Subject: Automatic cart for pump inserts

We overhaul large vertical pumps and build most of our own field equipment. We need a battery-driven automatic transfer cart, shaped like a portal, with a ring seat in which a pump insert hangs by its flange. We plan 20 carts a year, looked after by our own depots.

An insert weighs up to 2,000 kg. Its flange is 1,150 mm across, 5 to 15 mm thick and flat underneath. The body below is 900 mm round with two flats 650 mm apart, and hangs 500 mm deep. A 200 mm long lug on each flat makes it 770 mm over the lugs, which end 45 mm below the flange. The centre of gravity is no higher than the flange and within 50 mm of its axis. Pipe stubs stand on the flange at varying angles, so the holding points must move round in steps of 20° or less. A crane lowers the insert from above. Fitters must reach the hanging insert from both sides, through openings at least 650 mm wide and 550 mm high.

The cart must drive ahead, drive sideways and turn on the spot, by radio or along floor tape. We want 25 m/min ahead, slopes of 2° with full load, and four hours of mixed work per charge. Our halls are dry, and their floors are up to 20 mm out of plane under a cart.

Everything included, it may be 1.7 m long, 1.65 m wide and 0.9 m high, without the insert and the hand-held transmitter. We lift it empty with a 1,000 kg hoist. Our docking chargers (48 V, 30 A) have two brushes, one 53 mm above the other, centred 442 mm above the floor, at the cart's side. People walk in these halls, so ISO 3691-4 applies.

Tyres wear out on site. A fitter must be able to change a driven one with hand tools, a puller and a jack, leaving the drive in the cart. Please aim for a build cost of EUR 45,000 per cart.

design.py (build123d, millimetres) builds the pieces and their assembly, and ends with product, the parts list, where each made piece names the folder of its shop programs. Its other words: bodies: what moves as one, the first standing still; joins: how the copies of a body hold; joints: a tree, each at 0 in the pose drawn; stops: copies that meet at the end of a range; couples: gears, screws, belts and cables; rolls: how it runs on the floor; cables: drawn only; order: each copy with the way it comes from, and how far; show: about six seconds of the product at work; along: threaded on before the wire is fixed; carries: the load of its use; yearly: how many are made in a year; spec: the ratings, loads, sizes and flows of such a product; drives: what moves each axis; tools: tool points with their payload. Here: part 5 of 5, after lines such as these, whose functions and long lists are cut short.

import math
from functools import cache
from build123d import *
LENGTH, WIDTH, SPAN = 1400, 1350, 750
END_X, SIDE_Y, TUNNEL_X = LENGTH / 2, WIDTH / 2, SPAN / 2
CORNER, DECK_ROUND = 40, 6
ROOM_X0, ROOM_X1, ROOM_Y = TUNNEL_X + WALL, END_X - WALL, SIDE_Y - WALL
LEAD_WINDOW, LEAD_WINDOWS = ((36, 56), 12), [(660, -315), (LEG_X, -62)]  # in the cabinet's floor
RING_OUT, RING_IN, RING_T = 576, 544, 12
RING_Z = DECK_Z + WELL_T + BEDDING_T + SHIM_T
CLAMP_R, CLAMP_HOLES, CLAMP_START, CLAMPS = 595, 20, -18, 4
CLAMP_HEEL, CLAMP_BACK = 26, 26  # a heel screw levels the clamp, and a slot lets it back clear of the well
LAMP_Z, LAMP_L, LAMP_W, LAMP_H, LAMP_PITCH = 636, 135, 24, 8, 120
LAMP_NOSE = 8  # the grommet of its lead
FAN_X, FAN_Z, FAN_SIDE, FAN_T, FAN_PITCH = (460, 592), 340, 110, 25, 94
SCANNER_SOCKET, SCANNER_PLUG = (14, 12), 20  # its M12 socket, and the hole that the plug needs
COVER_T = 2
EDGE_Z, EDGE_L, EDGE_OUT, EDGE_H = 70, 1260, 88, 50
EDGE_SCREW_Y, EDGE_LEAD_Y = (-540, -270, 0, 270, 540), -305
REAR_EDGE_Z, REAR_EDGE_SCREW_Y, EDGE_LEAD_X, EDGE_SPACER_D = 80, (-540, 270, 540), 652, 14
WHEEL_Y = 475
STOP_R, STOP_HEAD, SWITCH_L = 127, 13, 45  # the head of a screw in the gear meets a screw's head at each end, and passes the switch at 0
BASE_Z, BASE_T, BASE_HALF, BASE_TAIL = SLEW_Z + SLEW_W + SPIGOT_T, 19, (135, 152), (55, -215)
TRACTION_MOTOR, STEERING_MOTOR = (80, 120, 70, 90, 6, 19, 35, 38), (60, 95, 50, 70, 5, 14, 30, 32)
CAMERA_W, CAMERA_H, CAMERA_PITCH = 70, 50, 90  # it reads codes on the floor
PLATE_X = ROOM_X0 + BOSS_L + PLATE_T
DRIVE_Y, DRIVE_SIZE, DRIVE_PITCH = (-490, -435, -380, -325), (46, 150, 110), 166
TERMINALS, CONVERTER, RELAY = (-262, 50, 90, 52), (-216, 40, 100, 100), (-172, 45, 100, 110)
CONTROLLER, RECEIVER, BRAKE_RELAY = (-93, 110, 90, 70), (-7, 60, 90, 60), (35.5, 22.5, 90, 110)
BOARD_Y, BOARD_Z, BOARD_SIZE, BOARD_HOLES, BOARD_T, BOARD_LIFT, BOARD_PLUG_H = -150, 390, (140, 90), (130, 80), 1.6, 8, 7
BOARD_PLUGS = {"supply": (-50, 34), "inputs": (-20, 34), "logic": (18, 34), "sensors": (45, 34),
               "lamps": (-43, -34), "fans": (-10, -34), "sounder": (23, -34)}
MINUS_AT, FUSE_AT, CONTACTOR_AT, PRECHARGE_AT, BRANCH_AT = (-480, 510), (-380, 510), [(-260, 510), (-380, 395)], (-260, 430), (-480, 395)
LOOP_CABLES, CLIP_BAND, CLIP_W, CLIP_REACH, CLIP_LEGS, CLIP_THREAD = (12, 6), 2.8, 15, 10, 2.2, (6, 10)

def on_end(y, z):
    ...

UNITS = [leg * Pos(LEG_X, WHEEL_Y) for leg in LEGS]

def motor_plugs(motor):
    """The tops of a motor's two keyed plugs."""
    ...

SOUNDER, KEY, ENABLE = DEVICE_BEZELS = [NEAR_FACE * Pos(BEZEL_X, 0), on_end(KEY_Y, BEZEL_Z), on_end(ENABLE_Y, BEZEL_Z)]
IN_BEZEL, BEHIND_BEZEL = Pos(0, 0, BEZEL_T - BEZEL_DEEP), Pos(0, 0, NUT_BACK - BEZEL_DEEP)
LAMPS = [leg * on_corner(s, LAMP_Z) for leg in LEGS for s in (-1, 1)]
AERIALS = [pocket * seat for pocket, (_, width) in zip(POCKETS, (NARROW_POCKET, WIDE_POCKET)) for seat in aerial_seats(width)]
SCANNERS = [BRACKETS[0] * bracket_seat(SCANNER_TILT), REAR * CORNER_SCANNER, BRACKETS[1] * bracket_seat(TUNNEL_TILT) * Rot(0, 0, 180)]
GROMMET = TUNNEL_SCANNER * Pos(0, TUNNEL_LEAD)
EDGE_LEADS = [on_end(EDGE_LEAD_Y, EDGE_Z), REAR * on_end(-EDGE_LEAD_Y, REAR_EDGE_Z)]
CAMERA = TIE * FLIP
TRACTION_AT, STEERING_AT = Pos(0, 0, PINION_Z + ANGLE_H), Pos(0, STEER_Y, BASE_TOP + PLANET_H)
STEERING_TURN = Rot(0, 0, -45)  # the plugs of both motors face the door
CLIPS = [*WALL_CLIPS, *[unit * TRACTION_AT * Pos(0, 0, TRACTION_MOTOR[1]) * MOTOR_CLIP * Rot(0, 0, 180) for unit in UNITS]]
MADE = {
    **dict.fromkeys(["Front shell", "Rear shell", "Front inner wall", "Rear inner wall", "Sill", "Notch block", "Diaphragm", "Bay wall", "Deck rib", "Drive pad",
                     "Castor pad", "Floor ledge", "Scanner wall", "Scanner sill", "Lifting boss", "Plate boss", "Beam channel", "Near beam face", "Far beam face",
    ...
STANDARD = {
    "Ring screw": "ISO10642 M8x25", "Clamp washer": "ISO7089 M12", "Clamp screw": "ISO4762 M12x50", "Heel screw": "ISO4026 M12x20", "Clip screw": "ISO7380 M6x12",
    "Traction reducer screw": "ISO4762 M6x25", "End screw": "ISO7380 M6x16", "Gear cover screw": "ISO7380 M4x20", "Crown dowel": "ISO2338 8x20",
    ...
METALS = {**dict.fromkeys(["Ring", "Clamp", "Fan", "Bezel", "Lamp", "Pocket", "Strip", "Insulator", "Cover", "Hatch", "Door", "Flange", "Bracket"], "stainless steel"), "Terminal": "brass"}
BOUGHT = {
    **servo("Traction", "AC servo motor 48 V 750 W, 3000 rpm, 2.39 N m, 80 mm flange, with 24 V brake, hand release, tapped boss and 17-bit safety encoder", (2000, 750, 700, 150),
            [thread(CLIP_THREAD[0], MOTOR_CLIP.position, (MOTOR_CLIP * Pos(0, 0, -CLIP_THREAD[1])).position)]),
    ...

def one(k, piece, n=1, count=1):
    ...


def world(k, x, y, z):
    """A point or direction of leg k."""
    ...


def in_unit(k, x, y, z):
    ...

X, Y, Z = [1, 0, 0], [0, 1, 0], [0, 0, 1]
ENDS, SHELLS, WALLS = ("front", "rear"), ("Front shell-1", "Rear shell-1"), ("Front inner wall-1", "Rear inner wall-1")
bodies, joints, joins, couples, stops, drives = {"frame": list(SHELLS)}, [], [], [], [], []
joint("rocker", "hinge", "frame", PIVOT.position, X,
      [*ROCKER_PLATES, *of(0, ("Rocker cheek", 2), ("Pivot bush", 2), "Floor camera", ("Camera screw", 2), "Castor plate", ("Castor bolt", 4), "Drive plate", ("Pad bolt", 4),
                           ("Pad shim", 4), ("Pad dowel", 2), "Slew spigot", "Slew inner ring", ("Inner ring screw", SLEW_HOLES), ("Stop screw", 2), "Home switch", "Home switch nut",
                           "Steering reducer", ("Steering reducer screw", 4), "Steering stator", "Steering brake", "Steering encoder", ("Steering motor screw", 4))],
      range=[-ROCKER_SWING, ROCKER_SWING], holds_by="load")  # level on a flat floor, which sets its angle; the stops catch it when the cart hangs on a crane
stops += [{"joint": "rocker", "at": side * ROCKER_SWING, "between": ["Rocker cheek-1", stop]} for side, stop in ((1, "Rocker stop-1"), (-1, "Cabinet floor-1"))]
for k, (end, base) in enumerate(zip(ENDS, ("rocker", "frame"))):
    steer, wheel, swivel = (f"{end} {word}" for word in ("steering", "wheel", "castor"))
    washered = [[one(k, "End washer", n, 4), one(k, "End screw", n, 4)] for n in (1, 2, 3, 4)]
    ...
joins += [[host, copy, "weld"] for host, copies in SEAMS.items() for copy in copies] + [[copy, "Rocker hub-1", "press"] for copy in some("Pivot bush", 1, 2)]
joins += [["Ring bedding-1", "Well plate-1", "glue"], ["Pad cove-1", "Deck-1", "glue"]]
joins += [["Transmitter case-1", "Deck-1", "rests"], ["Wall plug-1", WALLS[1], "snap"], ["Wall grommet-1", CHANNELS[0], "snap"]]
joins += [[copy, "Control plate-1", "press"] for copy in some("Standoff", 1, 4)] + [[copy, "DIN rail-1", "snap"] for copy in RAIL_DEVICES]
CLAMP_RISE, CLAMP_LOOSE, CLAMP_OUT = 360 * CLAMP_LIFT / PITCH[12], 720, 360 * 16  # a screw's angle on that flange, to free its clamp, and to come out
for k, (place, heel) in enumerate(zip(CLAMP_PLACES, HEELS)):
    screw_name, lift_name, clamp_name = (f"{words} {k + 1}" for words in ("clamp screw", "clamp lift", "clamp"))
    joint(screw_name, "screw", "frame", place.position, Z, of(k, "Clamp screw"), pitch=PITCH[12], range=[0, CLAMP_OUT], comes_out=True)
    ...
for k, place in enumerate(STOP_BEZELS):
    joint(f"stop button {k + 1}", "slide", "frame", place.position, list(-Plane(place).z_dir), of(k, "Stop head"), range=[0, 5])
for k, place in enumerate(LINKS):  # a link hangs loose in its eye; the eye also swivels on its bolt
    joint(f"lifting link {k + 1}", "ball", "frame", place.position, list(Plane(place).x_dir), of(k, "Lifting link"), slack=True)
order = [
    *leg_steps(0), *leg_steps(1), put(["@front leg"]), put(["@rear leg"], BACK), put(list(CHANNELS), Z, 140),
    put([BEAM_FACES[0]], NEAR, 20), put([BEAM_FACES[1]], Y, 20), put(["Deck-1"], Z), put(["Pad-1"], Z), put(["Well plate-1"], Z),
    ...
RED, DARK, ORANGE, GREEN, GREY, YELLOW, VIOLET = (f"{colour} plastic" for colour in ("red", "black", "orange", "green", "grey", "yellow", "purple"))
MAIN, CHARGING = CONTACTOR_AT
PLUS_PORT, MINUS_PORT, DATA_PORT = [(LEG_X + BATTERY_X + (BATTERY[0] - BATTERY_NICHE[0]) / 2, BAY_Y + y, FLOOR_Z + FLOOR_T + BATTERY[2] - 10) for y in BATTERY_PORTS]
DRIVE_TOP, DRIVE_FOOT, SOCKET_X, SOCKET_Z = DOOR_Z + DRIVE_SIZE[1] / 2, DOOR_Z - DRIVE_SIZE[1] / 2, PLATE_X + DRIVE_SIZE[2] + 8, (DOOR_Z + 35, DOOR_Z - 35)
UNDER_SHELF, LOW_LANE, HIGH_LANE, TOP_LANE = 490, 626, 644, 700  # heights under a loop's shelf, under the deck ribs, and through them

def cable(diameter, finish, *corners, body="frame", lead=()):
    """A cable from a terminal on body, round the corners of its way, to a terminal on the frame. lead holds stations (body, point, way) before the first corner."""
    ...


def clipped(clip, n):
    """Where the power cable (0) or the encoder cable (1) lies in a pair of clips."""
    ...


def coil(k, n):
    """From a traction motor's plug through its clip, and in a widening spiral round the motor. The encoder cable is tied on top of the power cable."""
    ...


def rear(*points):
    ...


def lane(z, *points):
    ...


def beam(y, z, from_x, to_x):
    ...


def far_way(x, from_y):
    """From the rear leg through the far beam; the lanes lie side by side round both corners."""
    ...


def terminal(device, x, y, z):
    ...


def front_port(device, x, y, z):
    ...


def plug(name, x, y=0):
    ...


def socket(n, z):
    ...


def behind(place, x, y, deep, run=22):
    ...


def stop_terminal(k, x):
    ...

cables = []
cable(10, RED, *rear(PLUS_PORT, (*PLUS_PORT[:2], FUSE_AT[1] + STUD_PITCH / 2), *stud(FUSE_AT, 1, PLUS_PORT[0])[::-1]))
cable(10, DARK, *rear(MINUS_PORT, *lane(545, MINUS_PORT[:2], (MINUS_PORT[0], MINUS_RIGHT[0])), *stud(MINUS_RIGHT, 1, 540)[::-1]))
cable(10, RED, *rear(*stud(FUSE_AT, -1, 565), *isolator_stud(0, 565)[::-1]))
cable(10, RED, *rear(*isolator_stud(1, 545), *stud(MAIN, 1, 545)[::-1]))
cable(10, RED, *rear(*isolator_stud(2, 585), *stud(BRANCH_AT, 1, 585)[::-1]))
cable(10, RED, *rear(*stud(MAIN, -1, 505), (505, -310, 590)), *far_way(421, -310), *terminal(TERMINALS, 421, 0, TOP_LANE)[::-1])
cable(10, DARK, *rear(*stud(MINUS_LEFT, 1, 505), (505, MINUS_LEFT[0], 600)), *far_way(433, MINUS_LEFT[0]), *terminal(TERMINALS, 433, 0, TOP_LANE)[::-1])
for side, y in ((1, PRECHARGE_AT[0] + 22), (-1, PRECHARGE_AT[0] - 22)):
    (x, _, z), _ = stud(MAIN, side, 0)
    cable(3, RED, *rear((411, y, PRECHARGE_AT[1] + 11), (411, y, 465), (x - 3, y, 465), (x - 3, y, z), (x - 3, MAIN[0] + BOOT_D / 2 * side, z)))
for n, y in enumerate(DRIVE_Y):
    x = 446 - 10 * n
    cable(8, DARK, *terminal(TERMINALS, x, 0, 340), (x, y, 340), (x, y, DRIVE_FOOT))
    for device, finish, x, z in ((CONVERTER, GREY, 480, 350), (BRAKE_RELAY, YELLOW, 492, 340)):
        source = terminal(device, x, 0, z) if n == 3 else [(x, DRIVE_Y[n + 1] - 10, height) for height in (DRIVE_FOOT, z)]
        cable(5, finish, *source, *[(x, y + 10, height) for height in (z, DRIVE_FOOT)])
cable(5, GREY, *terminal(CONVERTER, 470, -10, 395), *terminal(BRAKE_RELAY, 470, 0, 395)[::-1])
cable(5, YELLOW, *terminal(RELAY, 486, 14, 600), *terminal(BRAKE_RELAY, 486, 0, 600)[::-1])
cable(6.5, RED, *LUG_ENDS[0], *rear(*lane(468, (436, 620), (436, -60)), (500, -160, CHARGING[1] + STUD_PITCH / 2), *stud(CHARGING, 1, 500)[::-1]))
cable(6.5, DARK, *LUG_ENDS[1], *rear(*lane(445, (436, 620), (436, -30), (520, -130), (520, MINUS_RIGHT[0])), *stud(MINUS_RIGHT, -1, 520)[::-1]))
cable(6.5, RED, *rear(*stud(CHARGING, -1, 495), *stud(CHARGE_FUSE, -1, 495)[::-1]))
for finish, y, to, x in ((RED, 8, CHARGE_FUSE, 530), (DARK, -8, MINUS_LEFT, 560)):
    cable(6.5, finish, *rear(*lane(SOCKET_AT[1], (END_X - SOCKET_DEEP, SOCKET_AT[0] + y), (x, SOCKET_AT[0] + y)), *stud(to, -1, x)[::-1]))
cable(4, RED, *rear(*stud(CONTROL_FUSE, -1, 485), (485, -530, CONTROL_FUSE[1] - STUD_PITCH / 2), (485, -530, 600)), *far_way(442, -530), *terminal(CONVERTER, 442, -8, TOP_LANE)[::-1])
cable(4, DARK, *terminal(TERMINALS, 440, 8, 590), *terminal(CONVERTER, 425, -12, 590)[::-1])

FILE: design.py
# The plugs of the motors lie behind the service doors. A traction motor turns with its fork, so its cables leave in a coil 1 m long, which winds up and unwinds
# on its shelf like a clock spring, between mean radii of 87 and 140. Those of the rear unit turn back behind their clips and cross in the near beam.
for k, end in enumerate(ENDS):
    base, traction_y, steering_y = ("rocker", "frame")[k], DRIVE_Y[2 - 2 * k], DRIVE_Y[3 - 2 * k]
    for n, (diameter, finish) in enumerate(zip(LOOP_CABLES, (ORANGE, GREEN))):
        x, y, z = clipped(CLIPS[0], n)
        if k:
            back = (425, 411)[n]
            way = [*rear((x, 335 + 16 * n, z), (back, 335 + 16 * n, 690), (back, 584 - 16 * n, 690)), *beam(16 * n - 584, 690, 0, 466 - 16 * n)[1:]]
        else:
            way = [(x, 348 + 4 * n, z), (482 + 14 * n, 230 + 4 * n, TOP_LANE)]
        cable(diameter, finish, world(k, x, WHEEL_Y - 25, z), *way, *[(way[-1][0], traction_y, z) for z in (way[-1][2], DRIVE_TOP)], lead=coil(k, n))
    for n, (diameter, finish, plug_at) in enumerate(zip((10, 6), (ORANGE, GREEN), motor_plugs(STEERING_MOTOR))):
        x, y, z = (UNITS[0] * STEERING_AT * STEERING_TURN * Pos(plug_at)).position
        way = ([*rear(*lane(704, (x, y), (450 + 14 * n, 350 + 8 * n))), *beam(-584 - 14 * n, 704, -450 - 14 * n, 454 + 16 * n)] if k else lane(684, (x, y), (482 + 14 * n, 160 - 20 * n)))
        cable(diameter, finish, world(k, x, y, z), *way, *[(way[-1][0], steering_y, z) for z in (way[-1][2], DRIVE_TOP)], body=base)
    way = ([*rear((402, 650, UNDER_SHELF)), *beam(-650, LOW_LANE, -402, 430)] if k else [*lane(UNDER_SHELF, (420, WHEEL_Y + STOP_R), (420, 330)), (465, 150, LOW_LANE)])
    cable(4, GREY, *[in_unit(k, 0, STOP_R, z) for z in (BASE_Z + SWITCH_L, UNDER_SHELF)], *way, *[(way[-1][0], steering_y, z) for z in (LOW_LANE, DRIVE_TOP)], body=base)

cable(6, GREY, *terminal(CONVERTER, 460, 12, BOARD_Z + BOARD_PLUGS["supply"][1]), plug("supply", 460)[0])
cable(5, GREY, *plug("inputs", 450), *terminal(CONTROLLER, 450, -45, 445)[::-1])
cable(4, GREY, *plug("logic", 445), terminal(CONTROLLER, 445, BOARD_Y + BOARD_PLUGS["logic"][0] - CONTROLLER[0], 0)[0])
cable(4, GREY, *plug("logic", 480, -4), *terminal(RELAY, 480, 0, 424)[::-1])
cable(4, GREY, *plug("logic", 456, 4), *terminal(RECEIVER, 446, 0, 424)[::-1])
cable(4, GREY, *plug("sensors", 436), *terminal(RELAY, 436, 14, 445)[::-1])
for lamp, x, y, way in zip(LAMPS, (612, 624, 618, 606), (-2, 6, 2, -6), ([], [], [(618, 600)], [(606, -600)])):
    start, (end, before) = plug("lamps", x, y), behind(lamp, 0, 0, LAMP_NOSE, (55 if way else END_X - CORNER / 2 - x) * math.sqrt(2) - LAMP_NOSE)
    cable(3.5, GREY, *start, (*start[1][:2], LAMP_Z), *lane(LAMP_Z, *way), before, end)
for x, y in ((FAN_X[0] + 54, -4), (FAN_X[1] - 54, 4)):
    for finish, side in ((RED, -1), (DARK, 1)):
        start = plug("fans", x, y + 2 * side)
        cable(1.8, finish, *start, *lane(FAN_Z - 4 - 2 * side, start[1][:2], (x, FAN_T - ROOM_Y)))
start = plug("sounder", 580)
cable(4, GREY, *start, *lane(HIGH_LANE, start[1][:2], (580, -590), (300, -590)), *behind(SOUNDER * IN_BEZEL, 0, 0, 30)[::-1])
cable(5, YELLOW, *rear((430, CHARGING[0], CHARGING[1] + 28), *lane(452, (430, CHARGING[0]), (461, -430))), *far_way(461, -430), *terminal(RELAY, 461, 6, TOP_LANE)[::-1])

cable(4, YELLOW, *rear(*lane(PRECHARGE_AT[1], (PLATE_X + 18, MAIN[0]), (448, MAIN[0]), (448, MAIN[0] + 50))), *far_way(448, MAIN[0] + 50), *terminal(RELAY, 448, 6, TOP_LANE)[::-1])
cable(4, YELLOW, *rear((411, MAIN[0], PRECHARGE_AT[1] + 11), (411, MAIN[0], MAIN[1] - 28)))
cable(5, YELLOW, *terminal(RELAY, 447, -12, HIGH_LANE), *lane(HIGH_LANE, (449, -230), (441, -300)), *beam(-556, HIGH_LANE, 441, -160), *stop_terminal(0, 5)[::-1])
cable(5, YELLOW, *stop_terminal(0, -5), *lane(HIGH_LANE, (-300, -573), (-345, -556), (-634, -556), (-634, -150), (-598, -5)), *stop_terminal(3, 5)[::-1])
cable(5, YELLOW, *stop_terminal(3, -5), *lane(HIGH_LANE, (-598, 5), (-598, 573), (160, 573)), *stop_terminal(1, 5)[::-1])
cable(5, YELLOW, *stop_terminal(1, -5), *lane(HIGH_LANE, (300, 573), (634, 573), (634, 150), (598, 60)), *stop_terminal(2, 5)[::-1])
cable(5, YELLOW, *stop_terminal(2, -5), (598, -60, 658), *terminal(RELAY, 474, 14, 658)[::-1])
cable(5, YELLOW, *behind(on_end(EDGE_LEAD_Y, EDGE_Z), 0, 0, -10, 58), (652, EDGE_LEAD_Y, 436), *terminal(RELAY, 496, 0, 436)[::-1])
cable(5, YELLOW, *behind(EDGE_LEADS[1], 0, 0, -10 - COVER_T, END_X + 10 + COVER_T - EDGE_LEAD_X),
      *lane(LOW_LANE, (-EDGE_LEAD_X, EDGE_LEAD_Y), (-EDGE_LEAD_X, 400), (-520, 620), (652, 620), (652, 230), (498, 30)), *terminal(RELAY, 498, 3, LOW_LANE)[::-1])
cable(4, YELLOW, *terminal(RECEIVER, 434, -15, 590), *terminal(RELAY, 434, 14, 590)[::-1])
cable(4, YELLOW, *behind(ENABLE * IN_BEZEL, 0, 0, 30, 70), *terminal(RELAY, 498, -12, 590)[::-1])
cable(4, GREY, *behind(KEY * IN_BEZEL, 0, 0, 30, 45), *terminal(CONVERTER, 480, 0, 610)[::-1])
SOCKETS = [behind(scanner, 0, 0, SCANNER_SOCKET[1], run) for scanner, run in zip(SCANNERS, (20, 360, 7.6))]
x, y, z = (GROMMET * Pos(0, 0, -30)).position
cable(5, YELLOW, *SOCKETS[0], *lane(SOCKETS[0][1][2], (688, -490), (688, -400), (666, -324)), (666, -324, 505), *front_port(RELAY, 666, 0, 505)[::-1])
cable(5, YELLOW, *SOCKETS[1], *lane(664, (-590, 612), (-440, 608)), *beam(608, TOP_LANE, -340, 472), *terminal(RELAY, 472, 6, TOP_LANE)[::-1])
cable(5, YELLOW, *SOCKETS[2], *lane(z, (x, y), (470, y), (470, -450)), (470, -415, 704), *terminal(RELAY, 470, -3, 704)[::-1])
cable(5, YELLOW, *terminal(RELAY, 458, -5, 582), *lane(582, (SOCKET_X + 22, -240), (SOCKET_X + 22, DRIVE_Y[3] - 6)), *socket(3, SOCKET_Z[0] + 10)[::-1])
cable(5, VIOLET, *front_port(CONTROLLER, SOCKET_X + 22, -30, 490), *front_port(RELAY, SOCKET_X + 22, 12, 490)[::-1])
cable(5, VIOLET, *front_port(RELAY, SOCKET_X + 22, -12, 490), *socket(3, SOCKET_Z[1] + 10)[::-1])
for n in (1, 2, 3):
    for z, finish in zip(SOCKET_Z, (YELLOW, VIOLET)):
        cable(5, finish, *socket(n, z - 10), *socket(n - 1, z + 10)[::-1])

cable(4, VIOLET, *terminal(RECEIVER, 415, -15, 578), *terminal(CONTROLLER, 415, 40, 578)[::-1])
cable(5, VIOLET, *rear(DATA_PORT, (*DATA_PORT[:2], 600)), *far_way(454, DATA_PORT[1]), *terminal(CONTROLLER, 454, 25, TOP_LANE)[::-1])
x, y, z = (CAMERA * Pos(0, -CAMERA_W / 2 - 20, CAMERA_H / 2)).position
cable(5, VIOLET, (x, y, z), (*LEAD_WINDOWS[1], z), *front_port(CONTROLLER, x, LEAD_WINDOWS[1][1] - CONTROLLER[0], 490)[::-1], body="rocker")
for n, (aerial, device) in enumerate(zip(AERIALS, (CONTROLLER, CONTROLLER, RECEIVER, RECEIVER))):
    (foot, under), x, y = behind(aerial, 0, 0, 12, 16), 556 + 6 * n, 12 * (n % 2)
    cable(3, DARK, foot, under, *lane(under[2], (under[0], -590), (x, -530), (x, device[0] + y)), *front_port(device, x, y, 525)[::-1])

both = lambda word, a, b=None: {f"front {word}": a, f"rear {word}": a if b is None else b}
clamps = lambda name, value: {name.format(k + 1): value for k in range(CLAMPS)}
product = {
    "name": "Portal-frame transfer AGV with ring seat",
    "yearly": 20,
    "pieces": {**{name: {"folder": name.lower().replace(" ", "_"), "material": material, "finish": finish} for name, (material, finish) in MADE.items()},
               **{name: {"bought": size, **{"finish": metal for word, metal in METALS.items() if name.split()[0] == word}} for name, size in STANDARD.items()}, **BOUGHT},
    "bodies": bodies, "joins": joins, "joints": joints, "couples": couples, "stops": stops, "drives": drives, "cables": cables, "order": order,
    "rolls": {"along": X, "wheels": [*[[f"{end} wheel", one(k, "Tyre")] for k, end in enumerate(ENDS)],
                                     *[[f"{end} castor {side} wheel", one(k, "Castor tread", n + 1, 2)] for k, end in enumerate(ENDS) for n, side in enumerate(("right", "left"))]]},
    "tools": [{"on": "Seat ring-1", "at": [0, 0, RING_Z + RING_T], "payload_kg": 2000}],
    "carries": [{"on": ["Seat ring-1"], "newtons": 19620}],
    "show": [{"move": {"roll": 900}, "seconds": 1.8},
             {"move": {**both("steering", 90), **both("castor", 90)}, "seconds": 0.8},
             {"move": {**both("steering", -45), **both("castor", 135)}, "seconds": 0.8},
             {"move": {**both("steering", 0), **both("castor", 180)}, "seconds": 0.4},
             {"move": {"roll": 300}, "seconds": 1.2},
             {"move": clamps("clamp screw {}", CLAMP_LOOSE), "seconds": 0.6},
             {"move": clamps("clamp {}", CLAMP_BACK), "seconds": 0.6}],
    "spec": {"size": [LENGTH + 2 * EDGE_OUT + COVER_T, None, None], "grams": 850000, "volts": 48, "watts": 2400, "run_hours": 4,
             "loads": [{"joint": drive["joint"], "newton_metres": drive["rated"]} for drive in drives]},
}
